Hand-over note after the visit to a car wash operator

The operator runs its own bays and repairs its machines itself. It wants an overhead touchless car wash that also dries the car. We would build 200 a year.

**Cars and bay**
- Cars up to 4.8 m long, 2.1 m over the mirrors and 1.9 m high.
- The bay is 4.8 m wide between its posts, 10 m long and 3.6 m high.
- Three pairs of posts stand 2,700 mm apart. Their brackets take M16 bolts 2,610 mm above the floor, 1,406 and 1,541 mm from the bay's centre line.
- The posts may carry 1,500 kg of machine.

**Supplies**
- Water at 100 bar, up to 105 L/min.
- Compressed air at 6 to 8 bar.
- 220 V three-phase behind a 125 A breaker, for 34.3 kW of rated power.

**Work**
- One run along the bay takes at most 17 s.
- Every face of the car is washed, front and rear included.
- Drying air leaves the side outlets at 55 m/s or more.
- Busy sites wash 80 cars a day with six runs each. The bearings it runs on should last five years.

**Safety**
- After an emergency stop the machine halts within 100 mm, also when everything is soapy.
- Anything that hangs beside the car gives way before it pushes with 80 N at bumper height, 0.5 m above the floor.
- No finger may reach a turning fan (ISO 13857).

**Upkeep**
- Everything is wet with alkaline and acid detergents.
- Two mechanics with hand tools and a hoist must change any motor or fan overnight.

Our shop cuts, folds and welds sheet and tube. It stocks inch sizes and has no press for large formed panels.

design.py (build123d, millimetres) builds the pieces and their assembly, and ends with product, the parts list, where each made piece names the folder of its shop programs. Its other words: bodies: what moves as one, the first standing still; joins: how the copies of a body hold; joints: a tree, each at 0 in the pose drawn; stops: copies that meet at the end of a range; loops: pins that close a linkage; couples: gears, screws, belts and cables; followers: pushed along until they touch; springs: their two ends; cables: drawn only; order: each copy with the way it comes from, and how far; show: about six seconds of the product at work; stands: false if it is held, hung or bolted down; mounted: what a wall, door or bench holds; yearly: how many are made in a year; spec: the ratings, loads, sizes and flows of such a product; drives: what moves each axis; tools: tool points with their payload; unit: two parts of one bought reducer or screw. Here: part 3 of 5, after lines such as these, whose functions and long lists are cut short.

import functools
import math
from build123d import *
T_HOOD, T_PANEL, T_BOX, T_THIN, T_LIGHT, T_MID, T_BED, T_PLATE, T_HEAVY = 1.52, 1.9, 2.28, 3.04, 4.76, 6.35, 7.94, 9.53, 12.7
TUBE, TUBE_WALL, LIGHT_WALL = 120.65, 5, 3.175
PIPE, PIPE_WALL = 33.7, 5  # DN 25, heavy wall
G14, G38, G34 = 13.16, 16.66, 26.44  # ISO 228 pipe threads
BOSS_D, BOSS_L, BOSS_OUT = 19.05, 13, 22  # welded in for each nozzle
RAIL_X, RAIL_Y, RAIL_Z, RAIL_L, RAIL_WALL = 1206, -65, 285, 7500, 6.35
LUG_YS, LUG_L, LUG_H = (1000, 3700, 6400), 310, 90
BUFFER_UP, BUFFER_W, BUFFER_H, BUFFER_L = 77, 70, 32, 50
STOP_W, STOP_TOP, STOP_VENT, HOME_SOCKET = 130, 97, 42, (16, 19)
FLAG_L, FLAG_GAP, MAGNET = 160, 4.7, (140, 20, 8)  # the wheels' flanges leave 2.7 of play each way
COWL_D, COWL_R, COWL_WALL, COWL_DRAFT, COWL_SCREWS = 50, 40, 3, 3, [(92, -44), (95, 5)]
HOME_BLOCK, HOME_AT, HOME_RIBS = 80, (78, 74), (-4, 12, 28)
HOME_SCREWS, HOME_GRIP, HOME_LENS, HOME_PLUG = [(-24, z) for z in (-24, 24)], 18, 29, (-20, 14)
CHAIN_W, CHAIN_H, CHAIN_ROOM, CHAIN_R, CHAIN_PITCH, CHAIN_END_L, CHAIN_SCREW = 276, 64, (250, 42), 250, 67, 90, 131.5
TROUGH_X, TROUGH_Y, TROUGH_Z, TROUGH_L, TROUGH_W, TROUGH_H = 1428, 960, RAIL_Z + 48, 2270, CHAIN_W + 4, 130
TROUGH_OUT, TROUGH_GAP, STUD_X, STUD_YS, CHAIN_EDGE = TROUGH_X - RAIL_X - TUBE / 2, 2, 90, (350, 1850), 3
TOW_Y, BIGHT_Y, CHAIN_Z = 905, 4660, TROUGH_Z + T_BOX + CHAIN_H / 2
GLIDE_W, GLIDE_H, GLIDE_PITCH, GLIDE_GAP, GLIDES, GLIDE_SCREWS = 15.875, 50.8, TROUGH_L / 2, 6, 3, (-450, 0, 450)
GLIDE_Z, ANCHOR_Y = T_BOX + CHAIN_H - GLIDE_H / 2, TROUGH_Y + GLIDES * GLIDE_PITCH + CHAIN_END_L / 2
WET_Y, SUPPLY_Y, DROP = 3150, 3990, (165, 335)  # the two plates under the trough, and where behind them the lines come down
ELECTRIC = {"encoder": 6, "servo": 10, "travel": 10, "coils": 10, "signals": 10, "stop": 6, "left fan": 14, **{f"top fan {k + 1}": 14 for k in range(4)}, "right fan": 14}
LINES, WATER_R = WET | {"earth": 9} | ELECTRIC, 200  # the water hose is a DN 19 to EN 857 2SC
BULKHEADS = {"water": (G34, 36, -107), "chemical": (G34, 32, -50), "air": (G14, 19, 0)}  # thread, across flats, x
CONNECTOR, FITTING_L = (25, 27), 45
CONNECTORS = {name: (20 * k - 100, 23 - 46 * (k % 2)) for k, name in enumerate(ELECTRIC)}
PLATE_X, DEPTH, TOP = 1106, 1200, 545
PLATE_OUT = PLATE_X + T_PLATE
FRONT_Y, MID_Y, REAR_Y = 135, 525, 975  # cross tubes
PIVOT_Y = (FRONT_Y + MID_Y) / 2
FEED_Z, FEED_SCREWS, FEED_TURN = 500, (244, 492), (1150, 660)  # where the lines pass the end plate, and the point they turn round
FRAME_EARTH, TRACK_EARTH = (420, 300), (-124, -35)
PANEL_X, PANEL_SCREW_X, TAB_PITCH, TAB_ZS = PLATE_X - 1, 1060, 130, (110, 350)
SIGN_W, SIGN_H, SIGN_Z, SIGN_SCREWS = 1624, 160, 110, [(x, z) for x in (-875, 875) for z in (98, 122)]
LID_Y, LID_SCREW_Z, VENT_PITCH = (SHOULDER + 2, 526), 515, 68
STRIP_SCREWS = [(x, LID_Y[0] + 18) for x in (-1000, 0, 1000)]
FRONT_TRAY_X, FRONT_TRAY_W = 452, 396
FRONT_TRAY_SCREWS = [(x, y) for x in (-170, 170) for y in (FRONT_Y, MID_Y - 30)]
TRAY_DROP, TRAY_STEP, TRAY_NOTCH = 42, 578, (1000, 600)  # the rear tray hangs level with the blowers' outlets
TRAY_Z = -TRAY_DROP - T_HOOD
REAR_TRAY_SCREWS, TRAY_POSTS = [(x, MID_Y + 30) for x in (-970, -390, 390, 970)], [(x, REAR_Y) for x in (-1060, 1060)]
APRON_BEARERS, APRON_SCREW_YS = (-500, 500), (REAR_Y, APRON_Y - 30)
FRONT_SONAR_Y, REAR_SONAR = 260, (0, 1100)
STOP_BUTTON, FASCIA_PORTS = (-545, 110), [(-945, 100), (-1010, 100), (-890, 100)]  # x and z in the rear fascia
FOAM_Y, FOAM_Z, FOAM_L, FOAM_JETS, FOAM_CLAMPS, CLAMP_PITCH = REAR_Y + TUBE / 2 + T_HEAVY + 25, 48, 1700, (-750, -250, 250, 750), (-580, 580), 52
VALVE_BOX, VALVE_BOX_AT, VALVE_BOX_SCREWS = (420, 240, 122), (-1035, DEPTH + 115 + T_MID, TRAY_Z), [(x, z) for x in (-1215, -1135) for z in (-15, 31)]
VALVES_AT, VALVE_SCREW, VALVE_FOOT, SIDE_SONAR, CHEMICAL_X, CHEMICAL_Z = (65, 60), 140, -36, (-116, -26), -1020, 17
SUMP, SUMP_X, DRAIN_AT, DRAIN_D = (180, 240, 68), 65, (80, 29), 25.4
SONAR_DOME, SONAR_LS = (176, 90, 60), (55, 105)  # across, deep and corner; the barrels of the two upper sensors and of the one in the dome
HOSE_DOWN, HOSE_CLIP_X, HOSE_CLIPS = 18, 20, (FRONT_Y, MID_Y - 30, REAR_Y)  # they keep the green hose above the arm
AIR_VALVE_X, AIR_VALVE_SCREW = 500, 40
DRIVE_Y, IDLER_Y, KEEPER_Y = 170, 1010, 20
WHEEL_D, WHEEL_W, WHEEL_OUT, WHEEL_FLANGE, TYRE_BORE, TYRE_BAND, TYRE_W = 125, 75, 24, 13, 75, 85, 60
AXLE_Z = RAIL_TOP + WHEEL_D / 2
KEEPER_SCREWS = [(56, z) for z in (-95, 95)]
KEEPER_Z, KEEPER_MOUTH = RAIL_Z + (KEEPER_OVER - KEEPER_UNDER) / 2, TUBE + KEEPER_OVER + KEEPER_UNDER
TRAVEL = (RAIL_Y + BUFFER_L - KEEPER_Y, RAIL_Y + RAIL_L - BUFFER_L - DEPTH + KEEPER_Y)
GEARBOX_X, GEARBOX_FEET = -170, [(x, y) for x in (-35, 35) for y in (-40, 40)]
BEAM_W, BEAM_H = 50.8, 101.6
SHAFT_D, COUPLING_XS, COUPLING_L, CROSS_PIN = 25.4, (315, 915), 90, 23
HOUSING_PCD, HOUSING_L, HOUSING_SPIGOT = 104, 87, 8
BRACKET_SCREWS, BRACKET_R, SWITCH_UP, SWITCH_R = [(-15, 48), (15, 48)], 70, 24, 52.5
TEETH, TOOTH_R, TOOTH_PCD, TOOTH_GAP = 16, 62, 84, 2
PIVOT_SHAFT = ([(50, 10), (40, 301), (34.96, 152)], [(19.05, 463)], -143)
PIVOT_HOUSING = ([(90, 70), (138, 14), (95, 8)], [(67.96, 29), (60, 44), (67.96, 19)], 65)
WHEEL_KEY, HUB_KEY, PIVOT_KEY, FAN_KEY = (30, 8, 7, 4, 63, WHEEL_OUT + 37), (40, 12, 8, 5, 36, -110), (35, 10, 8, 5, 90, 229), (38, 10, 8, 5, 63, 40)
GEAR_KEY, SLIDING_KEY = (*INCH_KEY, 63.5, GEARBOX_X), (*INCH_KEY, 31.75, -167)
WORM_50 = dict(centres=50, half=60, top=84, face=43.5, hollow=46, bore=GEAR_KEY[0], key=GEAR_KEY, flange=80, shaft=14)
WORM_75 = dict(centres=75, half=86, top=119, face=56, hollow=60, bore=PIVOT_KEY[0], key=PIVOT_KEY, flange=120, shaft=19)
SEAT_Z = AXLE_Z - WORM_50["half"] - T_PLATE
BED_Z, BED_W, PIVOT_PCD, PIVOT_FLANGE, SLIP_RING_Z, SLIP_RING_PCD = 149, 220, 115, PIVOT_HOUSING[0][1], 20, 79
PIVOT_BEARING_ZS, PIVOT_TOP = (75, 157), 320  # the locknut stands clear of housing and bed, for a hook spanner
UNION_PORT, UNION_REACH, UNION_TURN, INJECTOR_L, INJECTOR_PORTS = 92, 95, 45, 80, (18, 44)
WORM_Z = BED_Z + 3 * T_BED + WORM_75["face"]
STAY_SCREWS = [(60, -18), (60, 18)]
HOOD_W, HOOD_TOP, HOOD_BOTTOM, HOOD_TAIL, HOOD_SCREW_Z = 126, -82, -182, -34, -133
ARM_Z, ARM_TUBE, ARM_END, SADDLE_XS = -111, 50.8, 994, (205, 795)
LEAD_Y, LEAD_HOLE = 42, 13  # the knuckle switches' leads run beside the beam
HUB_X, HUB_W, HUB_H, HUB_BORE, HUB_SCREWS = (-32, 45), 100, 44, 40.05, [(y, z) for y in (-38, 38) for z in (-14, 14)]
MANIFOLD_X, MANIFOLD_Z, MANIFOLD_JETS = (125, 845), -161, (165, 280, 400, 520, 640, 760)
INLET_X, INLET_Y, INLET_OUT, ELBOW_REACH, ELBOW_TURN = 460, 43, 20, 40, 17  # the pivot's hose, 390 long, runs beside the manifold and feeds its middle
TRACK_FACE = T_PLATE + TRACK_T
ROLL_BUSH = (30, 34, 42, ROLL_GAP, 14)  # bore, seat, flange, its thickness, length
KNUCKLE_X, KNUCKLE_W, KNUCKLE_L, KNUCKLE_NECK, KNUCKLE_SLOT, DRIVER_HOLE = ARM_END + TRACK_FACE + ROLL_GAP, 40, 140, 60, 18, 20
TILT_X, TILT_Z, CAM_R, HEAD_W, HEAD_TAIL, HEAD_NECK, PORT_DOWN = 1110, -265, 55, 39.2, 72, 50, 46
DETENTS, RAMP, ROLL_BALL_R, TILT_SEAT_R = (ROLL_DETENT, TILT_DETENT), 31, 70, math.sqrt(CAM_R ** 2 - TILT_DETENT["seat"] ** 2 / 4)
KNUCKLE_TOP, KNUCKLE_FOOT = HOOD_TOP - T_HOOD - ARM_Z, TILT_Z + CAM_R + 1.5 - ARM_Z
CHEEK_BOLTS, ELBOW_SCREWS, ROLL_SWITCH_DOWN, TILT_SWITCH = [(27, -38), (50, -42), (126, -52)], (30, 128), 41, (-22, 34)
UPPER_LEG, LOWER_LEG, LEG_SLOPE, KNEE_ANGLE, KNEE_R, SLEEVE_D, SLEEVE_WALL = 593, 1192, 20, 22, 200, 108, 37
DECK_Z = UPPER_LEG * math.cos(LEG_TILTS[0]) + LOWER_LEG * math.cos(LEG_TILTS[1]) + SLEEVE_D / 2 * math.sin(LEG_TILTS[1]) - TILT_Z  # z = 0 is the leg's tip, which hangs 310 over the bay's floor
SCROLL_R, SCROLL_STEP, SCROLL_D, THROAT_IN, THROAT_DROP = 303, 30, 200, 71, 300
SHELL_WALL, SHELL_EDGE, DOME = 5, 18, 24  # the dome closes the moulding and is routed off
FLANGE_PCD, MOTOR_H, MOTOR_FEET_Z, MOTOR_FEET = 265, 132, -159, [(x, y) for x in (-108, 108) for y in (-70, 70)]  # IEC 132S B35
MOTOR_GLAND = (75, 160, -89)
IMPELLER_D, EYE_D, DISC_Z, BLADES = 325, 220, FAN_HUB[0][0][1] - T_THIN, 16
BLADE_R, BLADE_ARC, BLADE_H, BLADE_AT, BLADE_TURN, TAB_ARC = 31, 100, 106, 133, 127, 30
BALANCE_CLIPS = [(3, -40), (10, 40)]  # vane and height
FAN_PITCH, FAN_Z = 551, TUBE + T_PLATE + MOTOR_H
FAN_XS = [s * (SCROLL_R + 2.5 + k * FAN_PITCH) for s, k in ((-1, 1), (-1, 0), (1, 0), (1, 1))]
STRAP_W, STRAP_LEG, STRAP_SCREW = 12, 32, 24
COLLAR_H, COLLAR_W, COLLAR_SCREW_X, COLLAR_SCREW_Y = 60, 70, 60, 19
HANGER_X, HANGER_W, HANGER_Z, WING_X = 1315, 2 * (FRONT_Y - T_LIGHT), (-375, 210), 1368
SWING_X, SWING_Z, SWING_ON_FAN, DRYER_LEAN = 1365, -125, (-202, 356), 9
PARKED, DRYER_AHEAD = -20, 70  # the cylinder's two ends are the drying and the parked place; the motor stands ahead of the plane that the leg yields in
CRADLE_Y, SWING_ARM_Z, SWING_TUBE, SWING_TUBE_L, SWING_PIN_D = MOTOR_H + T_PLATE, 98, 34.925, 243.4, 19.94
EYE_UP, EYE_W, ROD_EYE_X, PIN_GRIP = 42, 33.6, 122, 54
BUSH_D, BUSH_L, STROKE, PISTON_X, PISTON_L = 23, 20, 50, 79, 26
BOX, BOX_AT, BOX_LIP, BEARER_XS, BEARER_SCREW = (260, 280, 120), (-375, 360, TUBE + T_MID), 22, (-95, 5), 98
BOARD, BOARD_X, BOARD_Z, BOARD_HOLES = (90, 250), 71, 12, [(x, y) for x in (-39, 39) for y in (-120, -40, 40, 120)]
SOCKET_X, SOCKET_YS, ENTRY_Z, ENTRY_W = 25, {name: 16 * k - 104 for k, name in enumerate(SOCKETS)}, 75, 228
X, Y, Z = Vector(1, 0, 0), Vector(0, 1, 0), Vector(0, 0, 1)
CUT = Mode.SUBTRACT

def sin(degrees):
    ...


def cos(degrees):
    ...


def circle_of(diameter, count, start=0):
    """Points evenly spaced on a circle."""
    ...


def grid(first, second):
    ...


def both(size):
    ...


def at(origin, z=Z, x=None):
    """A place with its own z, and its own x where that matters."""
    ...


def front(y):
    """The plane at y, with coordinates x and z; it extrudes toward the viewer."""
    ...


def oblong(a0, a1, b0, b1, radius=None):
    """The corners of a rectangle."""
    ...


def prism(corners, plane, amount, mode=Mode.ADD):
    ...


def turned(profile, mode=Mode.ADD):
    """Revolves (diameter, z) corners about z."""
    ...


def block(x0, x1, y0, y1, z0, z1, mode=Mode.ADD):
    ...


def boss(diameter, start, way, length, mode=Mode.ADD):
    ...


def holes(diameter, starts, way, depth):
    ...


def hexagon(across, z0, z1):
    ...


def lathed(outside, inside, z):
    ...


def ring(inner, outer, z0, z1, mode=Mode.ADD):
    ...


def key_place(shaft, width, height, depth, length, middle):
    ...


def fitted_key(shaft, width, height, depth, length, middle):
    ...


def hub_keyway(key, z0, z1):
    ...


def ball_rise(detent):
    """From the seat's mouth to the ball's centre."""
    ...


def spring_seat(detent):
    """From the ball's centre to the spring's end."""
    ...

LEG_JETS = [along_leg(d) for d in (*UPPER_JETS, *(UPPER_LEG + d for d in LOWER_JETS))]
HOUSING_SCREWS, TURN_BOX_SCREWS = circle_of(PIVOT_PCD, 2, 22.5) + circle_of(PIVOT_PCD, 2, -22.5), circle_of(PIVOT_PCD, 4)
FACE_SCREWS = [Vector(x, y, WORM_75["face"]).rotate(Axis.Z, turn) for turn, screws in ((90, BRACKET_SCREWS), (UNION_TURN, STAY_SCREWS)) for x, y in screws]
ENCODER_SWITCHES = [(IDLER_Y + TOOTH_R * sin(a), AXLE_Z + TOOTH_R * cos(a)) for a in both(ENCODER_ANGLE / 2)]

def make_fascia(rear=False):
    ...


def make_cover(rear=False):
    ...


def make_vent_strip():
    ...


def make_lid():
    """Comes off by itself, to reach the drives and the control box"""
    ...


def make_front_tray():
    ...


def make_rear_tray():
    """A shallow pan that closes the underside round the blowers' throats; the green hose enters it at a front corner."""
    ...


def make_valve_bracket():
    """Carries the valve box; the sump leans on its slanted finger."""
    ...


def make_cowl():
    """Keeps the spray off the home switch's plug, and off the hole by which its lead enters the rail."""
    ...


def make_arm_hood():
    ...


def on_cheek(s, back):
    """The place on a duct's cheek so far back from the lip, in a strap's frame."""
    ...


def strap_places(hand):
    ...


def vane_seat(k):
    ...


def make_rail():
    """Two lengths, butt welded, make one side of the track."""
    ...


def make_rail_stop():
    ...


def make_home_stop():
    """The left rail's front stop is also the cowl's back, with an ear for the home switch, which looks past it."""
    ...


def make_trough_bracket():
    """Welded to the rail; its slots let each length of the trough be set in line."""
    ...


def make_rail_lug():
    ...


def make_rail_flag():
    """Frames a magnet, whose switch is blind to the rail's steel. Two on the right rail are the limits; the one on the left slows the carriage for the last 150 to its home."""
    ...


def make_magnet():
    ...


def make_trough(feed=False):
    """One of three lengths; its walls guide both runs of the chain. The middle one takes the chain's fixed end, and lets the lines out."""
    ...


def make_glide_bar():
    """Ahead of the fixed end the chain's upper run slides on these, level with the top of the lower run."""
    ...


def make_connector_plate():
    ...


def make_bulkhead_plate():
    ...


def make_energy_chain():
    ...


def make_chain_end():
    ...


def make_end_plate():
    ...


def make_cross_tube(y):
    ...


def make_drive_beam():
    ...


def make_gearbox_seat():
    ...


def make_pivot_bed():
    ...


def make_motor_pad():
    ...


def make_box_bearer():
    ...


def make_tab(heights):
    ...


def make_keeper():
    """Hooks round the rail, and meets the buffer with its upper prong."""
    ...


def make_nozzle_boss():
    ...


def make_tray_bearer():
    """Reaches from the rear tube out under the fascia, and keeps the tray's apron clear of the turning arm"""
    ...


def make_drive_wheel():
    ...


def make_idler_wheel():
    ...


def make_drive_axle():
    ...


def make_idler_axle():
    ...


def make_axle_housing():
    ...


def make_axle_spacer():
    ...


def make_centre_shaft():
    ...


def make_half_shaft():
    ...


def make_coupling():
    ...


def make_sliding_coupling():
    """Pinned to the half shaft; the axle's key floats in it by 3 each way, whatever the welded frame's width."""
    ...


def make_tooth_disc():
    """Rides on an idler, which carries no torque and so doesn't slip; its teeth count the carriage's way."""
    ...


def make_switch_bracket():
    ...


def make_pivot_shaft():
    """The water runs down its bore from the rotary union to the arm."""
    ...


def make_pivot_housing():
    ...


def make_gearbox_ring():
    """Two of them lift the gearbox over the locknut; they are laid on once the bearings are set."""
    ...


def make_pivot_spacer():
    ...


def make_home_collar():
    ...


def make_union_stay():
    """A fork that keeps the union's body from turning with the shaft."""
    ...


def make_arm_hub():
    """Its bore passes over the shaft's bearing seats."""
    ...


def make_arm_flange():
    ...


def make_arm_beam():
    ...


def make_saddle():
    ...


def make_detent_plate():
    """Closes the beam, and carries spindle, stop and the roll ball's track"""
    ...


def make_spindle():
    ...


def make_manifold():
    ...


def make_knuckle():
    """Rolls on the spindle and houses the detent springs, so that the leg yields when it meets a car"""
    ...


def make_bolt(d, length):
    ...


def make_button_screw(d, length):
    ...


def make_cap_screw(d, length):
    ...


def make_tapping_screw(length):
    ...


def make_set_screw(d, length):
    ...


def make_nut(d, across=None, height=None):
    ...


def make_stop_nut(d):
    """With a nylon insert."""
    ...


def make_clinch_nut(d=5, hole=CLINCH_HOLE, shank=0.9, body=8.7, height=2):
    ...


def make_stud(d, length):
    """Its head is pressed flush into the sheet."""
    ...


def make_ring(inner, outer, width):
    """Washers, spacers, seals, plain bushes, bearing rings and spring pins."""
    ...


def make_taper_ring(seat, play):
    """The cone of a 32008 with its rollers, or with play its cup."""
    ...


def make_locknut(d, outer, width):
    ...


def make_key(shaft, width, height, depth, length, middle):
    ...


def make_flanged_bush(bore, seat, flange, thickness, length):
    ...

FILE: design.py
def make_buffer():
    with BuildPart() as buffer:
        prism(oblong(*both(BUFFER_W / 2), *both(BUFFER_H / 2), 6), Plane.XY, BUFFER_L)
        holes(12, [(0, 0)], Z, 20)
    return buffer.part


def make_grommet(bore, hole, wall):
    """A sealing grommet is drawn as its cable stretches it."""
    with BuildPart() as grommet:
        ring(bore, hole + min(3, hole / 5), -2.5, wall + 2.5)
        ring(hole, hole + 5, 0, wall, CUT)
    return grommet.part


# ---------------------------------------------------------------- bought drives
def finned(core, tip, z0, z1):
    """A motor's case: four banks of fins, with lanes for the flange bolts between them."""
    boss(core, (0, 0, z0), Z, z1 - z0)
    for k in range(-3, 4):
        across = k * core / 11
        with Locations((0, 0, (z0 + z1) / 2)), PolarLocations(0, 2, angular_range=180), Locations((across, 0)):
            Box(core / 55, 2 * math.sqrt(tip ** 2 - across ** 2), z1 - z0)


def make_fan_motor():
    gland_x, gland_y, gland_z = MOTOR_GLAND
    with BuildPart() as motor:
        turned([(0, 3), (230, 3), (230, 0), (300, 0), (300, -12), (200, -12), (200, -275), (240, -275), (240, -356, 25), (0, -356)])
        finned(212, 128, -270, -50)
        for s in both(1):
            prism([(s * 55, -85), (s * 55, -MOTOR_H), (s * 130, -MOTOR_H), (s * 130, 15 - MOTOR_H), (s * 75, 15 - MOTOR_H), (s * 75, -70)], Plane.XY.offset(MOTOR_FEET_Z - 90), 180)
        holes(12, [(x, -MOTOR_H, MOTOR_FEET_Z + z) for x, z in MOTOR_FEET], Y, 15)
        holes(14.5, circle_of(FLANGE_PCD, 4, 45), -Z, 12)
        prism(oblong(-55, 55, gland_z - 55, gland_z + 55, 10), front(188), 100)
        boss(30, (-gland_x, gland_y, gland_z), X, 2 * gland_x)
        turned([(0, 3), (90, 3), (90, -3), (40.1, -3), (40.1, -80), (117, -80), (117, -230), (40.1, -230), (40.1, -321), (0, -321)], CUT)
    return motor.part


def make_fan_rotor():
    with BuildPart() as rotor:
        lathed([(40, 91), (116, 148), (40, 81), (37.98, 80)], [], -320)
        fitted_key(*FAN_KEY)
        holes(12, [(0, 0, 80)], -Z, 28)
    return rotor.part


def make_worm_case(size):
    c, half, face, flange = size["centres"], size["half"], size["face"], size["flange"]
    with BuildPart() as case:
        prism(oblong(-half, half, -half, size["top"], 12), Plane.XY.offset(-face), 2 * face)
        for z in (-24, -8, 8, 24):
            block(-half, 6 - half, 16 - half, c - 30, z - 4, z + 4, CUT)
        boss(60, (-half - 4, c, 0), X, half + flange)
        if size is WORM_50:  # IEC 71 B5 flange; it stands on its foot
            boss(160, (flange, c, 0), -X, 12)
            holes(8, [(flange, c + y, z) for y, z in circle_of(130, 4, 45)], -X, 12)
            holes(110, [(flange, c, 0)], -X, 4)
            holes(8, [(x, -half, z) for z, x in GEARBOX_FEET], Y, 18)
        else:  # 80 mm servo flange; it lies on its side
            block(flange - 14, flange, c - 44, c + 44, -44, 44)
            holes(6, [(flange, c + y, z) for y, z in circle_of(90, 4, 45)], -X, 14)
            holes(70, [(flange, c, 0)], -X, 4)
            boss(95, (0, 0, -face), -Z, 3)
            holes(8, [(x, y, -face) for x, y in TURN_BOX_SCREWS], Z, 16)
            holes(6, FACE_SCREWS, -Z, 12)
        holes(size["bore"] + 18.1, [(0, 0, -face - 3)], Z, 2 * face + 3)
        holes(2 * c - 28, [(0, 0, -15.1)], Z, 30.2)
        holes(30.1, [(9.9 - half, c, 0)], X, half + flange - 29.8)
        holes(27.1, [(flange, c, 0)], -X, 20)
    return case.part


def make_worm_wheel(size):
    with BuildPart() as wheel:
        ring(size["bore"], size["bore"] + 18, *both(size["hollow"]))
        ring(size["bore"], 2 * size["centres"] - 31, -15, 15)
        hub_keyway(size["key"], *both(size["hollow"]))
    return wheel.part


def make_worm(size):
    with BuildPart() as worm:
        lathed([(27, 15), (30, size["flange"] + size["half"] - 30)], [], 5)
        holes(size["shaft"], [(0, 0)], Z, 38)
        block(0, size["shaft"] / 2 + 2.3, -2.5, 2.5, 0, 38, CUT)
    return worm.part


def make_small_rotor(shaft, length):
    with BuildPart() as rotor:
        lathed([(20, 20), (48, length - 50), (20, 30), (shaft - 0.02, 30)], [], -length)
        fitted_key(shaft, 5, 5, 3, 20, 17)
    return rotor.part


def rotor_room(length):
    turned([(0, 4), (20.1, 4), (20.1, -29.9), (49, -29.9), (49, 19.9 - length), (20.1, 19.9 - length), (20.1, -length - 1), (0, -length - 1)], CUT)


def make_travel_motor():
    """Its brake lies under the long fan cowl."""
    with BuildPart() as motor:
        turned([(0, 3.5), (110, 3.5), (110, 0), (160, 0), (160, -9), (96, -9), (96, -165), (114, -165), (114, -270, 14), (0, -270)])
        finned(104, 69, -162, -35)
        prism(oblong(-38, 38, -125, -45, 8), Plane.YZ, 105)
        holes(9, circle_of(130, 4, 45), -Z, 9)
        rotor_room(180)
    return motor.part


def make_servo():
    with BuildPart() as servo:
        prism(oblong(-40, 40, -40, 40, 5), Plane.XY, -10)
        prism(circle_of(80 / cos(22.5), 8, 22.5), Plane.XY, -110)
        holes(13, [(x, y, -10) for x, y in circle_of(90, 4, 45)], -Z, 100)
        boss(70, (0, 0, 3), -Z, 143)
        block(-12, 12, 30, 56, -132, -85)
        holes(6.6, circle_of(90, 4, 45), -Z, 10)
        rotor_room(120)
    return servo.part


def make_cylinder():
    """ISO 15552, bore 63, from its rear eye along x."""
    with BuildPart() as barrel:
        boss(32, (0, 0, -16), Z, 32)
        block(0, 32, -16, 16, -16, 16)
        for x in (32, 168):
            prism(oblong(-37.5, 37.5, -37.5, 37.5, 8), Plane.YZ.offset(x), 35)
            boss(18, (x + 18, 37, 0), Y, 18)
        prism(oblong(-35, 35, -35, 35, 14), Plane.YZ.offset(67), 101)
        block(90, 145, 35, 41, 8, 16)
        boss(44, (203, 0, 0), X, 22)
        holes(63, [(PISTON_X, 0, 0)], X, PISTON_L + STROKE)
        holes(20.05, [(150, 0, 0)], X, 80)
        holes(16, [(0, 0, -20)], Z, 40)
    return barrel.part


def make_piston(reach):
    with BuildPart() as piston:
        boss(62.9, (PISTON_X, 0, 0), X, PISTON_L)
        boss(20, (PISTON_X, 0, 0), X, reach - PISTON_X - 10)
        boss(27, (reach - 64, 0, 0), X, 52)
        boss(40, (reach, 0, -16), Z, 32)
        holes(16, [(reach, 0, -20)], Z, 40)
    return piston.part


# ---------------------------------------------------------------- bought plumbing
def make_union_rotor():
    with BuildPart() as rotor:
        hexagon(36, 0, 16)
        turned([(0, -14), (G34, -14), (G34, 30), (38, 30), (38, 55), (G34, 55), (G34, 70), (0, 70)])
        holes(18, [(0, 0, -14)], Z, 84)
    return rotor.part


def make_union_body():
    with BuildPart() as body:
        lathed([(58, 98)], [], 18)
        boss(36, (0, 0, UNION_PORT), X, UNION_REACH)
        turned([(0, 18), (26.5, 18), (26.5, 29.95), (38.1, 29.95), (38.1, 55.05), (26.5, 55.05), (26.5, 70.05), (18, 70.05), (18, UNION_PORT + 10), (0, UNION_PORT + 10)], CUT)
        holes(17, [(0, 0, UNION_PORT)], X, UNION_REACH)
        holes(G34, [(UNION_REACH, 0, UNION_PORT)], -X, 16)
        holes(4, [(0, -29, 62)], Y, 10)
    return body.part


def make_injector():
    """Presoak and wax join the arm's water here while the pump runs slowly; a check valve in each port holds the washing pressure."""
    with BuildPart() as injector:
        prism(oblong(-21, 21, -21, 21, 4), Plane.XY, INJECTOR_L - 18)
        boss(G34, (0, 0, -14), Z, INJECTOR_L + 14)
        for z in INJECTOR_PORTS:
            boss(17, (0, 0, z), X, 45)
        holes(17, [(0, 0, -14)], Z, INJECTOR_L + 14)
    return injector.part


def make_hose_fitting():
    with BuildPart() as fitting:
        hexagon(32, 0, 10)
        boss(G34, (0, 0, -14), Z, 44)
        holes(15, [(0, 0, -14)], Z, 44)
    return fitting.part


def make_elbow(thread, body, rise, reach, bore):
    with BuildPart() as elbow:
        boss(thread, (0, 0), -Z, thread / 2)
        boss(body, (0, 0), Z, rise + body / 2)
        boss(body - 3, (0, 0, rise), X, reach)
        holes(bore, [(0, 0, rise + bore / 2)], -Z, 80)
        holes(bore - 1, [(0, 0, rise)], X, reach)
    return elbow.part


def make_pipe_plug():
    with BuildPart() as plug:
        boss(32, (0, 0), Z, 4)
        boss(G34, (0, 0), -Z, 14)
        prism(circle_of(12 / cos(30), 6), Plane.XY.offset(4), -8, CUT)
    return plug.part


def make_nozzle():
    with BuildPart() as nozzle:
        hexagon(14, 0, 7)
        boss(11, (0, 0), Z, 10)
        boss(G14, (0, 0), -Z, 12)
        holes(2, [(0, 0, -12)], Z, 22)
        block(-6, 6, -0.8, 0.8, 8, 10, CUT)
    return nozzle.part


def make_pipe_clamp():
    """One half; a gap stays between the two, so that they squeeze the pipe."""
    with BuildPart() as clamp:
        prism([(0.5, -36), (25, -36, 3), (25, 36, 3), (0.5, 36)], Plane.YZ.offset(-15), 30)
        holes(PIPE, [(-15, 0, 0)], X, 30)
        holes(6.6, [(0, 0, z) for z in both(CLAMP_PITCH / 2)], Y, 25)
    return clamp.part


def make_hose_clip():
    with BuildPart() as clip:
        boss(27, (0, -7.5, -HOSE_DOWN), Y, 15)
        prism([(6, 0), (HOSE_CLIP_X + 8, 0), (HOSE_CLIP_X + 8, -2), (8, -2), (8, -9), (6, -9)], front(7.5), 15)
        holes(22.2, [(0, -7.5, -HOSE_DOWN)], Y, 15)
        holes(5.5, [(HOSE_CLIP_X, 0)], -Z, 2)
    return clip.part


def make_line_clamp(places, screws, hole):
    with BuildPart() as clamp:
        prism(oblong(screws[0] - 12, screws[1] + 12, -28, 28, 5), Plane.YZ, 20)
        for name, y in places.items():
            holes(LINES[name], [(0, y, 0)], X, 20)
        holes(hole, [(0, y, 0) for y in screws], X, 20)
    return clamp.part


def make_bulkhead(thread, across, bore=0):
    """A connector or union that screws into a plate; the bay's line meets it from the front."""
    with BuildPart() as fitting:
        hexagon(across, 0, 8)
        turned([(bore, -FITTING_L), (thread - 3, -FITTING_L), (thread - 3, -14), (thread, -14), (thread, 8), (thread - 2, 8), (thread - 2, 28), (bore, 28)])
        if bore:
            holes(bore, [(0, 0)], Z, 8)
    return fitting.part


def make_chemical_valves():
    with BuildPart() as valves:
        block(-90, 90, -25, 25, 0, 55)
        for x in (-66, -22, 22, 66):
            boss(16, (x, 0, 55), Z, 55)
            block(x - 16, x + 16, -20, 20, 62, 102)
        block(*both(VALVE_SCREW / 2 + 10), -45, -25, 0, 6)
        holes(6.6, [(x, VALVE_FOOT) for x in both(VALVE_SCREW / 2)], Z, 6)
    return valves.part


def make_air_valves():
    with BuildPart() as valves:
        block(-50, 50, -12, 0, -45, 45)
        for x in both(15):
            block(x - 13, x + 13, -50, -12, -42, 42)
        holes(5.5, [(x, 0, 0) for x in both(AIR_VALVE_SCREW)], -Y, 12)
    return valves.part


# ---------------------------------------------------------------- bought electrics
def make_sign():
    with BuildPart() as sign:
        block(*both(SIGN_W / 2 + 8), T_PANEL, 56, *both(SIGN_H / 2 + 8))
        block(*both(SIGN_W / 2 - 2), 0.8, T_PANEL, *both(SIGN_H / 2 - 2))
        block(*both(SIGN_W / 2 + 78), T_PANEL, T_PANEL + 10, -28, 28)
        holes(6, [(x, 0, z - SIGN_Z) for x, z in SIGN_SCREWS], Y, 12)
    return sign.part


def make_slip_stator():
    with BuildPart() as stator:
        ring(66.1, 99, 0, PIVOT_HOUSING[2] - SLIP_RING_Z)
        holes(4.5, circle_of(SLIP_RING_PCD, 2, 90), Z, 50)
    return stator.part


def make_slip_rotor():
    with BuildPart() as rotor:
        ring(50.1, 66, -14, 42)
        holes(5, [(0, 0, -7)], -X, 40)
    return rotor.part


def make_switch():
    """Its face is at z = 0."""
    with BuildPart() as switch:
        boss(12, (0, 0), -Z, 38)
    return switch.part


def make_sonar(length):
    with BuildPart() as sonar:
        turned([(0, length), (30, length), (30, 0), (40, 0), (40, -4, 2), (0, -4)])
    return sonar.part


def make_home_switch():
    """Its lens looks back at the white cover, and sees it only while the carriage stands at home."""
    half, (plug_x, plug_l) = HOME_BLOCK / 2, HOME_PLUG
    with BuildPart() as switch:
        prism(oblong(*both(half), *both(half), 6), Plane.XZ, COWL_D)
        for x in HOME_RIBS:
            block(x - 3, x + 3, -COWL_D - 2, -COWL_D, *both(half - 4))
        boss(14, (HOME_LENS, 0, 0), Y, 2)
        boss(14, (plug_x, -COWL_D / 2, -half), -Z, plug_l)
        holes(5.5, [(x, 0, z) for x, z in HOME_SCREWS], -Y, COWL_D)
        holes(10, [(x, -HOME_GRIP, z) for x, z in HOME_SCREWS], -Y, COWL_D)
    return switch.part


def make_stop_button():
    with BuildPart() as button:
        turned([(0, -40), (22, -40), (22, 0), (30, 0), (30, 10), (20, 10), (20, 18), (40, 18), (40, 30, 8), (0, 30)])
    return button.part


def make_ring_terminal():
    with BuildPart() as terminal:
        prism([(-8, -8, 7), (18, -8, 3), (18, 8, 3), (-8, 8, 7)], Plane.XY, 2.5)
        boss(10, (15, 0, 5), X, 15)
        holes(8.4, [(0, 0)], Z, 2.5)
    return terminal.part


def make_entry_strip():
    with BuildPart() as strip:
        block(-T_BOX, 0, *both(ENTRY_W / 2), -8, 8)
        for x in (-T_BOX - 3, 0):
            block(x, x + 3, *both(ENTRY_W / 2 + 1.5), -9.5, 9.5)
        holes(5, [(-10, y, 0) for y in SOCKET_YS.values()], X, 20)
    return strip.part


# ---------------------------------------------------------------- places
SIDES = (1, -1)  # right, left
deck = Pos(0, 0, DECK_Z)
flip = Rot(0, 180, 0)


def side(s, y):
    """The deck at y, with x toward the right or the left end."""
    return deck * Pos(0, y, 0) * Rot(0, 0, 90 - 90 * s)


def spot(place, *point):
    return (place * Pos(*point)).position if point else place.position


def heading(place, way=Z):
    return spot(place, *way) - place.position


def each(piece, places):
    return [place * piece for place in places]


def lifted(places, *heights):
    return [place * Pos(0, 0, z) for place in places for z in heights]


def around(places, points, z, way=Z):
    return [place * at((x, y, z), way) for place in places for x, y in points]


def on_fan(x, y):
    """Where a point of the right dryer lies in its hanger's frame."""
    return at((SWING_X, 0, SWING_Z), -Y) * Rot(0, 0, -DRYER_LEAN) * Pos(x - SWING_ON_FAN[0], y - SWING_ON_FAN[1])


faces = [side(1, 0), side(-1, DEPTH)]
hangers = [side(s, FRONT_Y) for s in SIDES]
cradles = [hanger * on_fan(0, 0) for hanger in hangers]
swings = [hanger * on_fan(*SWING_ON_FAN) for hanger in hangers]
rear_eye, rod_eye = at((HANGER_X + T_MID + EYE_UP, 0, SWING_Z - 143), -Y, -Z), on_fan(ROD_EYE_X, CRADLE_Y + EYE_UP)
cylinder_line = rod_eye.position - rear_eye.position
cylinders = [hanger * at(rear_eye.position, -Y, cylinder_line) for hanger in hangers]
eyes = [hanger * eye for hanger in hangers for eye in (rear_eye, rod_eye)]

HANDS = [*SIDES, *(1 if x < 0 else -1 for x in FAN_XS)]  # the two side dryers, then the top row from the left
fans = [at(cradle.position, -Y) * Rot(0, 0, -s * DRYER_LEAN) * Pos(0, 0, DRYER_AHEAD + T_THIN - MOTOR_FEET_Z) for s, cradle in zip(SIDES, cradles)]
fans += [deck * at((x, REAR_Y + MOTOR_FEET_Z - T_THIN, FAN_Z), -Y) for x in FAN_XS]
motors = [fan * Pos(0, 0, -T_THIN) * Rot(0, 0, 180 * (k < 2)) for k, fan in enumerate(fans)]
discs, wheels, shrouds = ([fan * Pos(0, 0, DISC_Z + T_THIN + z) * Rot(0, 90 - 90 * hand, 0) for fan, hand in zip(fans, HANDS)] for z in (-T_THIN / 2, BLADE_H / 2, BLADE_H + T_BOX / 2))
balance_clips = [wheel * vane_seat(k) * Pos(0, 0, z) for wheel in wheels for k, z in BALANCE_CLIPS]
nut_strips = [fan * Pos(0, 0, SCROLL_D - SHELL_WALL - T_PLATE) * Rot(0, 0, turn) for fan in fans for turn in range(0, 360, 90)]
throats = [fan * Pos(s * (SCROLL_R + THROAT_IN) / 2, -THROAT_DROP, SCROLL_D / 2) * turn for s, fan in zip(HANDS, fans) for turn in (Pos(), flip)]
collar_screws, duct_screws = (around(places, grid(both(COLLAR_SCREW_X), [s * COLLAR_SCREW_Y]), -SCROLL_D / 2, -Z) for s, places in zip(SIDES, (throats, throats[:4])))
collars = lifted(throats[:4], SHELL_WALL - SCROLL_D / 2)
collar_nuts = around(collars, grid(both(COLLAR_SCREW_X), both(COLLAR_SCREW_Y)), T_BOX) + around(throats[4:], grid(both(COLLAR_SCREW_X), [COLLAR_SCREW_Y]), SHELL_WALL + T_BOX - SCROLL_D / 2)
straps = [fan * Pos(0, 0, SCROLL_D / 2) * place for fan, hand in zip(fans, SIDES) for place in strap_places(hand)]
strap_screws = lifted([strap * on_cheek(s, STRAP_SCREW) for strap in straps for s in SIDES], T_HOOD)

rail_ends = [deck * Pos(s * RAIL_X, y, RAIL_Z) * Rot(0, 0, turn) for s in SIDES for y, turn in ((RAIL_Y, 0), (RAIL_Y + RAIL_L, 180))]
cowl = rail_ends[2] * Pos(0, -T_PLATE, 0)
home_switch = cowl * Pos(HOME_AT[0], 0, HOME_AT[1])
home_socket = rail_ends[3] * at((0, -T_PLATE, STOP_VENT), -Y)
flags = [side(s, PIVOT_Y + y) * at((RAIL_X - TUBE / 2, 0, RAIL_Z), -X) for s, y in ((1, TRAVEL[0] - 65), (1, TRAVEL[1] - 70), (-1, 70))]
keepers = [face * Pos(s * PLATE_OUT, KEEPER_Y, KEEPER_Z) * Rot(0, 90 - 90 * s, 0) for face in faces for s in SIDES]
drives = [deck * at((s * PLATE_X, DRIVE_Y, AXLE_Z), X * s, Y) for s in SIDES]
idlers = [deck * at((s * PLATE_X, IDLER_Y, AXLE_Z), X * s, Z) for s in SIDES]
line_shaft = deck * at((0, DRIVE_Y, AXLE_Z), X, Z)
coupling_pins = [line_shaft * at((-20, 0, s * x), X) for s in SIDES for x in (COUPLING_XS[0] - CROSS_PIN, COUPLING_XS[0] + CROSS_PIN, COUPLING_XS[1] - CROSS_PIN)]
travel_box = deck * at((GEARBOX_X, DRIVE_Y, AXLE_Z), X, Y)
travel_motor = travel_box * at((WORM_50["flange"], WORM_50["centres"], 0), -X, -Z)
tooth_disc = idlers[1] * Pos(0, 0, WHEEL_OUT)

pivot = deck * Pos(0, PIVOT_Y, 0)
pivot_bearings = [pivot * Pos(0, 0, PIVOT_BEARING_ZS[0]), pivot * Pos(0, 0, PIVOT_BEARING_ZS[1]) * flip]
turn_box = pivot * Pos(0, 0, WORM_Z)
servo = turn_box * at((WORM_75["flange"], WORM_75["centres"], 0), -X, -Y)
home_face, stay_face = (turn_box * Pos(0, 0, WORM_75["face"]) * Rot(0, 0, turn) for turn in (90, UNION_TURN))

union = pivot * Pos(0, 0, PIVOT_TOP) * Rot(0, 0, UNION_TURN)
injector = union * at((UNION_REACH, 0, UNION_PORT), X, Z)
pivot_elbow = pivot * Rot(0, 0, ELBOW_TURN) * at((0, 0, PIVOT_SHAFT[2]), -Z)
arm = pivot * Pos(0, 0, ARM_Z)
knuckle = arm * Pos(KNUCKLE_X, 0, 0)
tilt = pivot * Pos(TILT_X, 0, TILT_Z)
leg = tilt * Rot(0, -LEG_SLOPE, 0)
leg_elbow = leg * at((0, HEAD_W / 2, -PORT_DOWN), Y, Vector(-sin(20), 0, cos(20)))
seats = [arm * at((ARM_END + TRACK_FACE, 0, -ROLL_BALL_R), X), tilt * Pos(0, 0, TILT_SEAT_R)]
balls = [seat * Pos(0, 0, ball_rise(detent)) for seat, detent in zip(seats, DETENTS)]
springs = [ball * Pos(0, 0, spring_seat(detent)) for ball, detent in zip(balls, DETENTS)]
caps = [spring * Pos(0, 0, detent["fitted"]) for spring, detent in zip(springs, DETENTS)]
clevises = [at(place.position + Y * (KNUCKLE_W / 2 + T_MID + 0.05), -Y) for place in (*eyes, tilt)]
rail_switch, tooth_switch = RAIL_X - TUBE / 2 - T_PLATE - FLAG_GAP - PLATE_X, WHEEL_OUT - T_THIN - TOOTH_GAP  # from the end plate's inner face
switches = [*(side(s, PIVOT_Y) * at((PLATE_X + rail_switch, 0, RAIL_Z), X) for s in SIDES), *(deck * at((-PLATE_X - tooth_switch, y, z), -X) for y, z in ENCODER_SWITCHES),
            home_face * at((0, SWITCH_R, SWITCH_UP), -Y), arm * at((ARM_END + TRACK_FACE + 1, 0, -ROLL_SWITCH_DOWN), X), tilt * at((TILT_SWITCH[0], -KNUCKLE_W / 2 - 0.5, TILT_SWITCH[1]), Y)]
# From each switch's face to its wall's back, and the wall, if a second nut holds it
switch_walls = [(rail_switch, T_PLATE)] * 2 + [(tooth_switch, T_PLATE)] * 2 + [(BRACKET_R - SWITCH_R, T_THIN), (TRACK_FACE + 1, 0), (T_MID - 0.5, 0)]

box = deck * Pos(*BOX_AT)
board = box * Pos(BOARD_X, 0, BOARD_Z)
valve_box = deck * Pos(*VALVE_BOX_AT)
valve_studs = around([valve_box * Pos(*VALVES_AT)], grid(both(VALVE_SCREW / 2), [VALVE_FOOT]), 0)
sump = valve_box * Pos(SUMP_X, 0, -SUMP[2])
drain = sump * at((SUMP[0] / 2 + 5, *DRAIN_AT), X, -Z)
sonar_dome = valve_box * Pos(*SIDE_SONAR, -SONAR_DOME[1])
air_valves = deck * Pos(AIR_VALVE_X, MID_Y - TUBE / 2, TUBE / 2)
foam_bar = deck * Pos(0, FOAM_Y, FOAM_Z)
top_jets = around([pivot], grid(MANIFOLD_JETS, [0]), MANIFOLD_Z - BOSS_OUT, -Z)
side_jets = [leg * at(point + way * BOSS_OUT, way, way.cross(Y)) for point, way in LEG_JETS]
foam_jets = around([foam_bar], grid(FOAM_JETS, [0]), -BOSS_OUT, -Z)
jets = top_jets + side_jets + foam_jets
sonars = [(deck * Pos(-FRONT_TRAY_X, FRONT_SONAR_Y, -T_HOOD), T_HOOD), (deck * Pos(*REAR_SONAR, TRAY_Z), T_HOOD), (sonar_dome, SONAR_DOME[1] + T_BOX)]
stop_button = deck * at((STOP_BUTTON[0], DEPTH, STOP_BUTTON[1]), Y)
trough = deck * Pos(TROUGH_X, 0, TROUGH_Z)
tray_screws = around([deck], [(s * FRONT_TRAY_X + x, y) for s in SIDES for x, y in FRONT_TRAY_SCREWS] + REAR_TRAY_SCREWS, -T_HOOD, -Z)
tray_screws += around([deck], grid(APRON_BEARERS, APRON_SCREW_YS), TRAY_Z, -Z)
trough_brackets = [trough * Pos(0, TROUGH_Y + k * TROUGH_L + y, 0) for k in range(3) for y in STUD_YS]
trough_studs = around(trough_brackets, grid(both(STUD_X), [0]), T_BOX, -Z)
glides = [trough * Pos(0, TROUGH_Y + (k + 0.5) * GLIDE_PITCH, GLIDE_Z) * Rot(0, 0, -90 * s) * Pos(0, (TROUGH_W - GLIDE_W) / 2, 0) for s in SIDES for k in range(GLIDES)]
bight = deck * Pos(TROUGH_X, BIGHT_Y, CHAIN_Z + CHAIN_R)
wet_plate, supply_plate = (deck * Pos(TROUGH_X, y, RAIL_Z) for y in (WET_Y, SUPPLY_Y))
outlets = {name: wet_plate * at((x, 0, 0), -Y) for name, (_, _, x) in BULKHEADS.items()} | {name: supply_plate * at((x, 0, z), -Y) for name, (x, z) in CONNECTORS.items()}
earths = [deck * at((PLATE_X, *FRAME_EARTH), -X, Z), supply_plate * at((TRACK_EARTH[0], T_PLATE, TRACK_EARTH[1]), Y, Z)]

if __name__ == "__main__":
    assembly = Compound(children=[
        *each(make_rail(), rail_ends),  # Rail
        *each(make_rail_stop(), rail_ends[:2] + rail_ends[3:]),  # Rail stop
        rail_ends[2] * make_home_stop(),  # Home stop-1
        cowl * make_cowl(),  # Home cowl-1
        *each(make_tapping_screw(19), [rail_ends[2] * at((x, 0, z), Y) for x, z in COWL_SCREWS]),  # Cowl screw
        home_switch * make_home_switch(),  # Home sensor-1
        *each(make_cap_screw(5, 25), [home_switch * at((x, -HOME_GRIP, z), -Y) for x, z in HOME_SCREWS]),  # Home sensor screw
        home_socket * make_bulkhead(*HOME_SOCKET),  # Home connector-1
        *each(make_buffer(), [end * at((0, 0, BUFFER_UP), Y) for end in rail_ends]),  # Buffer
        *each(make_bolt(12, 25), [end * at((0, -T_PLATE, BUFFER_UP), -Y) for end in rail_ends]),  # Buffer bolt
        *each(make_rail_lug(), [side(s, y) * Pos(RAIL_X + TUBE / 2, 0, RAIL_Z) for s in SIDES for y in LUG_YS]),  # Rail lug
        *each(make_rail_flag(), flags),  # Rail flag
        *each(make_magnet(), flags),  # Rail magnet
        *each(make_trough(), [trough * Pos(0, TROUGH_Y + k * TROUGH_L, 0) for k in (0, 2)]),  # Hose trough
        trough * Pos(0, TROUGH_Y + TROUGH_L, 0) * make_trough(feed=True),  # Feed trough-1
        *each(make_trough_bracket(), trough_brackets),  # Trough bracket
        *each(make_stud(6, 25), trough_studs),  # Trough stud
        *each(make_ring(6.4, 17, 3), lifted(trough_studs, T_BOX + T_PLATE)),  # Trough washer
        *each(make_stop_nut(6), lifted(trough_studs, T_BOX + T_PLATE + 3)),  # Trough nut
        *each(make_glide_bar(), glides),  # Glide bar
        *each(make_button_screw(6, 16), [glide * at((x, GLIDE_W / 2 + T_BOX, 0), Y) for glide in glides for x in GLIDE_SCREWS]),  # Glide screw
        bight * make_energy_chain(),  # Energy chain-1
        *each(make_chain_end(), [deck * Pos(TROUGH_X, y, z) for y, z in ((ANCHOR_Y, CHAIN_Z), (TOW_Y + T_PLATE + CHAIN_END_L / 2, FEED_Z))]),  # Chain end
        *each(make_button_screw(6, 16), around([trough], grid(both(CHAIN_SCREW), [ANCHOR_Y]), 0, -Z)),  # Supply bolt
        supply_plate * make_connector_plate(),  # Connector plate-1
        *each(make_bulkhead(*CONNECTOR), [outlets[name] for name in ELECTRIC]),  # Supply connector
        wet_plate * make_bulkhead_plate(),  # Bulkhead plate-1
        outlets["water"] * make_bulkhead(*BULKHEADS["water"][:2], 16),  # Water bulkhead-1
        outlets["chemical"] * make_bulkhead(*BULKHEADS["chemical"][:2], 14),  # Chemical bulkhead-1
        outlets["air"] * make_bulkhead(*BULKHEADS["air"][:2], 7),  # Air bulkhead-1

        *each(make_end_plate(), [deck * Pos(x, 0, 0) for x in (PLATE_X, -PLATE_OUT)]),  # End plate
        deck * Pos(0, FRONT_Y, TUBE / 2) * make_cross_tube(FRONT_Y),  # Front tube-1
        deck * Pos(0, MID_Y, TUBE / 2) * make_cross_tube(MID_Y),  # Middle tube-1
        deck * Pos(0, REAR_Y, TUBE / 2) * make_cross_tube(REAR_Y),  # Rear tube-1
        deck * Pos(0, DRIVE_Y, SEAT_Z - BEAM_H / 2) * make_drive_beam(),  # Drive beam-1
        deck * Pos(GEARBOX_X, DRIVE_Y, SEAT_Z) * make_gearbox_seat(),  # Gearbox pad-1
        pivot * make_pivot_bed(),  # Pivot bed-1
        *each(make_motor_pad(), around([deck], grid(FAN_XS, [REAR_Y]), TUBE)),  # Motor pad
        *each(make_box_bearer(), around([box], grid(BEARER_XS, [0]), -T_MID)),  # Box bearer
        *each(make_tab(both(TAB_PITCH / 2)), [side(s, y) * Pos(PANEL_SCREW_X, 0, z) for s in SIDES for y in (T_PANEL + T_MID / 2, DEPTH - T_PANEL - T_MID / 2) for z in TAB_ZS]),  # Panel tab
        *each(make_tab([0]), [side(s, y) * Pos(PANEL_SCREW_X, 0, LID_SCREW_Z) for s in SIDES for y in (LID_Y[0] + T_HOOD + T_MID / 2, LID_Y[1] - T_HOOD - T_MID / 2)]),  # Roof tab
        deck * Pos(0, DEPTH - 5, 0) * make_valve_bracket(),  # Valve bracket-1
        *each(make_keeper(), keepers),  # Rail keeper
        *each(make_bolt(10, 35), [keeper * at((T_HEAVY, y, z), X) for keeper in keepers for y, z in KEEPER_SCREWS]),  # Keeper bolt
        *each(make_stop_nut(10), [keeper * at((-T_PLATE, y, z), -X) for keeper in keepers for y, z in KEEPER_SCREWS]),  # Keeper nut

        faces[0] * make_fascia(),  # Front fascia-1
        faces[1] * make_fascia(rear=True),  # Rear fascia-1
        faces[0] * make_cover(),  # Front cover-1
        faces[1] * make_cover(rear=True),  # Rear cover-1
        deck * make_vent_strip(),  # Vent strip-1
        *each(make_clinch_nut(), around([deck], STRIP_SCREWS, TOP - 2 * T_HOOD, -Z)),  # Strip nut
        deck * make_lid(),  # Roof-1
        *each(make_button_screw(5, 8), around([deck], STRIP_SCREWS, TOP)),  # Strip screw
        *each(make_button_screw(6, 10), [face * at((x, 0, z + dz), -Y) for face in faces for z in TAB_ZS for x, dz in grid(both(PANEL_SCREW_X), both(TAB_PITCH / 2))]),  # Panel screw
        *each(make_button_screw(6, 10), [deck * at((x, y, LID_SCREW_Z), way) for y, way in zip(LID_Y, (-Y, Y)) for x in both(PANEL_SCREW_X)]),  # Roof screw
        deck * Pos(0, 0, SIGN_Z) * make_sign(),  # Sign-1
        *each(make_button_screw(6, 10), [deck * at((x, 0, z), -Y) for x, z in SIGN_SCREWS]),  # Sign screw
        *each(make_front_tray(), [deck * Pos(s * FRONT_TRAY_X, 0, 0) for s in SIDES]),  # Front tray
        deck * make_rear_tray(),  # Rear tray-1
        *each(make_tray_bearer(), [deck * Pos(x, 0, 0) for x in APRON_BEARERS]),  # Tray bearer
        *each(make_button_screw(5, 10), tray_screws),  # Tray screw
        *each(make_ring(5.3, 12, TRAY_DROP), around([deck], TRAY_POSTS, -TRAY_DROP)),  # Tray spacer
        *each(make_button_screw(5, 50), around([deck], TRAY_POSTS, TRAY_Z, -Z)),  # Tray spacer screw
        *each(make_hose_clip(), [deck * Pos(CHEMICAL_X, y, 0) for y in HOSE_CLIPS]),  # Hose clip
        *each(make_button_screw(5, 10), [deck * at((CHEMICAL_X + HOSE_CLIP_X, y, -2), -Z) for y in HOSE_CLIPS]),  # Hose clip screw

        travel_box * make_worm_case(WORM_50),  # Travel gearbox-1
        travel_box * Rot(0, 0, 90) * make_worm_wheel(WORM_50),  # Travel output-1
        travel_motor * make_worm(WORM_50),  # Travel input-1
        travel_motor * make_travel_motor(),  # Travel motor-1
        travel_motor * make_small_rotor(WORM_50["shaft"], 180),  # Travel rotor-1
        *each(make_bolt(8, 20), around([travel_motor], circle_of(130, 4, 45), -9, -Z)),  # Travel motor bolt
        *each(make_cap_screw(8, 25), around([deck * Pos(GEARBOX_X, DRIVE_Y, 0)], GEARBOX_FEET, SEAT_Z, -Z)),  # Gearbox screw
        line_shaft * make_centre_shaft(),  # Centre shaft-1
        line_shaft * key_place(*GEAR_KEY) * make_key(*GEAR_KEY),  # Shaft key-1
        *each(make_half_shaft(), lifted([line_shaft], *(s * sum(COUPLING_XS) / 2 for s in SIDES))),  # Half shaft
        *each(make_coupling(), lifted([line_shaft], *(s * COUPLING_XS[0] for s in SIDES))),  # Coupling
        *each(make_sliding_coupling(), lifted(drives, COUPLING_XS[1] - PLATE_X)),  # Sliding coupling
        *each(make_key(*SLIDING_KEY), [drive * key_place(*SLIDING_KEY) for drive in drives]),  # Coupling key
        *each(make_ring(5, 8, 40), coupling_pins),  # Coupling pin
        tooth_disc * make_tooth_disc(),  # Encoder disc-1
        *each(make_button_screw(5, 16), around([tooth_disc], circle_of(TOOTH_PCD, 4), -T_THIN, -Z)),  # Encoder screw
        *each(make_axle_housing(), drives),  # Axle housing
        *each(make_cap_screw(8, 20), around(drives, circle_of(HOUSING_PCD, 4, 45), -12, -Z)),  # Housing screw
        *each(make_drive_axle(), drives),  # Drive axle
        *each(make_axle_spacer(), drives),  # Axle spacer
        *each(make_ring(30, 40.4, 16), lifted(drives, -HOUSING_L, HOUSING_SPIGOT - 16) + lifted(idlers, WHEEL_OUT + 5, WHEEL_OUT + WHEEL_W - 21)),  # Wheel bearing inner
        *each(make_ring(40.5, 62, 16), lifted(drives, -HOUSING_L, HOUSING_SPIGOT - 16) + lifted(idlers, WHEEL_OUT + 5, WHEEL_OUT + WHEEL_W - 21)),  # Wheel bearing outer
        *each(make_locknut(30, 45, 7), around(drives, [(0, 0)], -HOUSING_L, -Z)),  # Axle locknut
        *each(make_key(*WHEEL_KEY), [drive * key_place(*WHEEL_KEY) for drive in drives]),  # Wheel key
        *each(make_drive_wheel(), lifted(drives, WHEEL_OUT)),  # Drive wheel
        *each(make_ring(TYRE_BORE, TYRE_BAND, TYRE_W), lifted(drives, WHEEL_OUT + WHEEL_FLANGE)),  # Tyre band
        *each(make_ring(TYRE_BAND, WHEEL_D, TYRE_W), lifted(drives, WHEEL_OUT + WHEEL_FLANGE)),  # Drive tyre
        *each(make_ring(13.5, 44, 4), lifted(drives, WHEEL_OUT + WHEEL_W)),  # Drive washer
        *each(make_idler_axle(), lifted(idlers, T_PLATE)),  # Idler axle
        *each(make_nut(20), [idler * flip for idler in idlers]),  # Idler nut
        *each(make_idler_wheel(), lifted(idlers, WHEEL_OUT)),  # Idler wheel
        *each(make_ring(13, 37, 3), lifted(idlers, WHEEL_OUT + WHEEL_W - 4.8)),  # Idler washer
        *each(make_bolt(12, 25), lifted(drives, WHEEL_OUT + WHEEL_W + 4) + lifted(idlers, WHEEL_OUT + WHEEL_W - 1.8)),  # Wheel bolt

        pivot * make_pivot_housing(),  # Pivot housing-1
        *each(make_taper_ring(40, 0), pivot_bearings),  # Pivot bearing inner
        *each(make_taper_ring(68, 0.06), pivot_bearings),  # Pivot bearing outer
        pivot * Pos(0, 0, PIVOT_HOUSING[2]) * make_ring(50, 68, 8),  # Pivot seal-1
        pivot * make_pivot_shaft(),  # Pivot shaft-1
        pivot * make_pivot_spacer(),  # Pivot spacer-1
        pivot * Pos(0, 0, PIVOT_BEARING_ZS[1]) * make_locknut(40, 58, 9),  # Pivot locknut-1
        pivot * key_place(*HUB_KEY) * make_key(*HUB_KEY),  # Hub key-1
        pivot * key_place(*PIVOT_KEY) * make_key(*PIVOT_KEY),  # Pivot key-1
        *each(make_cap_screw(8, 25), around([pivot], HOUSING_SCREWS, BED_Z - PIVOT_FLANGE[1], -Z)),  # Pivot screw
        *each(make_gearbox_ring(), lifted([pivot], BED_Z + T_BED, BED_Z + 2 * T_BED)),  # Gearbox ring
        *each(make_cap_screw(8, 50), around([pivot], TURN_BOX_SCREWS, BED_Z - PIVOT_FLANGE[1], -Z)),  # Turn gearbox screw
        pivot * Pos(0, 0, SLIP_RING_Z) * make_slip_stator(),  # Slip ring stator-1
        pivot * Pos(0, 0, SLIP_RING_Z) * make_slip_rotor(),  # Slip ring rotor-1
        *each(make_cap_screw(4, 50), around([pivot], circle_of(SLIP_RING_PCD, 2, 90), SLIP_RING_Z, -Z)),  # Slip ring screw
        pivot * at((-33, 0, SLIP_RING_Z - 7), -X) * make_set_screw(5, 8),  # Slip ring set screw-1
        turn_box * make_worm_case(WORM_75),  # Turn gearbox-1
        turn_box * make_worm_wheel(WORM_75),  # Turn output-1
        servo * make_worm(WORM_75),  # Turn input-1
        servo * make_servo(),  # Servo-1
        servo * make_small_rotor(WORM_75["shaft"], 120),  # Servo rotor-1
        *each(make_cap_screw(6, 20), around([servo], circle_of(90, 4, 45), -10, -Z)),  # Servo screw
        home_face * Pos(0, 0, SWITCH_UP) * make_home_collar(),  # Home collar-1
        home_face * at((0, PIVOT_SHAFT[0][-1][0] / 2 + 25, SWITCH_UP), Y) * make_cap_screw(8, 25),  # Home screw-1
        pivot * Pos(0, 0, PIVOT_TOP) * make_union_rotor(),  # Union rotor-1
        union * make_union_body(),  # Union body-1
        injector * make_injector(),  # Injector-1
        stay_face * make_union_stay(),  # Union stay-1
        home_face * make_switch_bracket(),  # Switch bracket-1
        *each(make_button_screw(6, 12), around([home_face], BRACKET_SCREWS, T_THIN) + around([stay_face], STAY_SCREWS, T_THIN)),  # Bracket screw
        *each(make_switch(), switches[2:]),  # Proximity sensor
        *each(make_switch(), switches[:2]),  # Rail sensor
        *each(make_nut(12, 17, 4), [switch * at((0, 0, -back), -Z) for switch, (back, _) in zip(switches, switch_walls)]),  # Sensor back nut
        *each(make_nut(12, 17, 4), [switch * Pos(0, 0, wall - back) for switch, (back, wall) in zip(switches, switch_walls) if wall]),  # Sensor front nut

        arm * make_arm_hub(),  # Arm hub-1
        arm * Pos(HUB_X[1], 0, 0) * make_arm_flange(),  # Arm flange-1
        *each(make_cap_screw(8, 25), [arm * at((HUB_X[1] + T_HEAVY, y, z), X) for y, z in HUB_SCREWS]),  # Arm screw
        arm * Pos(HUB_X[1] + T_HEAVY, 0, 0) * make_arm_beam(),  # Arm beam-1
        *each(make_saddle(), [arm * Pos(x, 0, 0) for x in SADDLE_XS]),  # Pipe hanger
        *each(make_grommet(6, LEAD_HOLE, T_PLATE), [arm * at((x - T_PLATE / 2, y, 0), X) for x, y in grid(SADDLE_XS, both(LEAD_Y))] + [cowl * at((0, 0, STOP_VENT), Y)]),  # Lead grommet
        arm * Pos(ARM_END, 0, 0) * make_detent_plate(),  # Detent plate-1
        arm * at((ARM_END, 0, 0), X) * make_spindle(),  # Roll spindle-1
        pivot * Pos(MANIFOLD_X[0], 0, MANIFOLD_Z) * make_manifold(),  # Top manifold-1
        pivot_elbow * make_elbow(G34, 30, PIVOT_SHAFT[2] - MANIFOLD_Z, ELBOW_REACH, 18),  # Pivot elbow-1
        pivot * at((INLET_X, INLET_OUT, MANIFOLD_Z), Y, -X) * make_elbow(BOSS_D, 28, INLET_Y - INLET_OUT, ELBOW_REACH, 15),  # Manifold elbow-1
        *each(make_hose_fitting(), [pivot * at((MANIFOLD_X[1], 0, MANIFOLD_Z), X), foam_bar * at((-FOAM_L / 2, 0, 0), -X)]),  # Hose fitting
        *each(make_nozzle_boss(), jets),  # Nozzle boss
        *each(make_nozzle(), top_jets),  # Top nozzle
        pivot * make_arm_hood(),  # Arm hood-1
        *each(make_button_screw(5, 10), [pivot * at((x, s * HOOD_W / 2, HOOD_SCREW_Z), Y * s) for s in SIDES for x in SADDLE_XS] + around([knuckle], grid(ELBOW_SCREWS, [0]), KNUCKLE_TOP + T_HOOD)),  # Hood screw
        knuckle * make_knuckle(),  # Knuckle-1
        *each(make_flanged_bush(*ROLL_BUSH), [knuckle * at((0, 0, 0), -X), knuckle * at((KNUCKLE_NECK, 0, 0), X)]),  # Roll bush
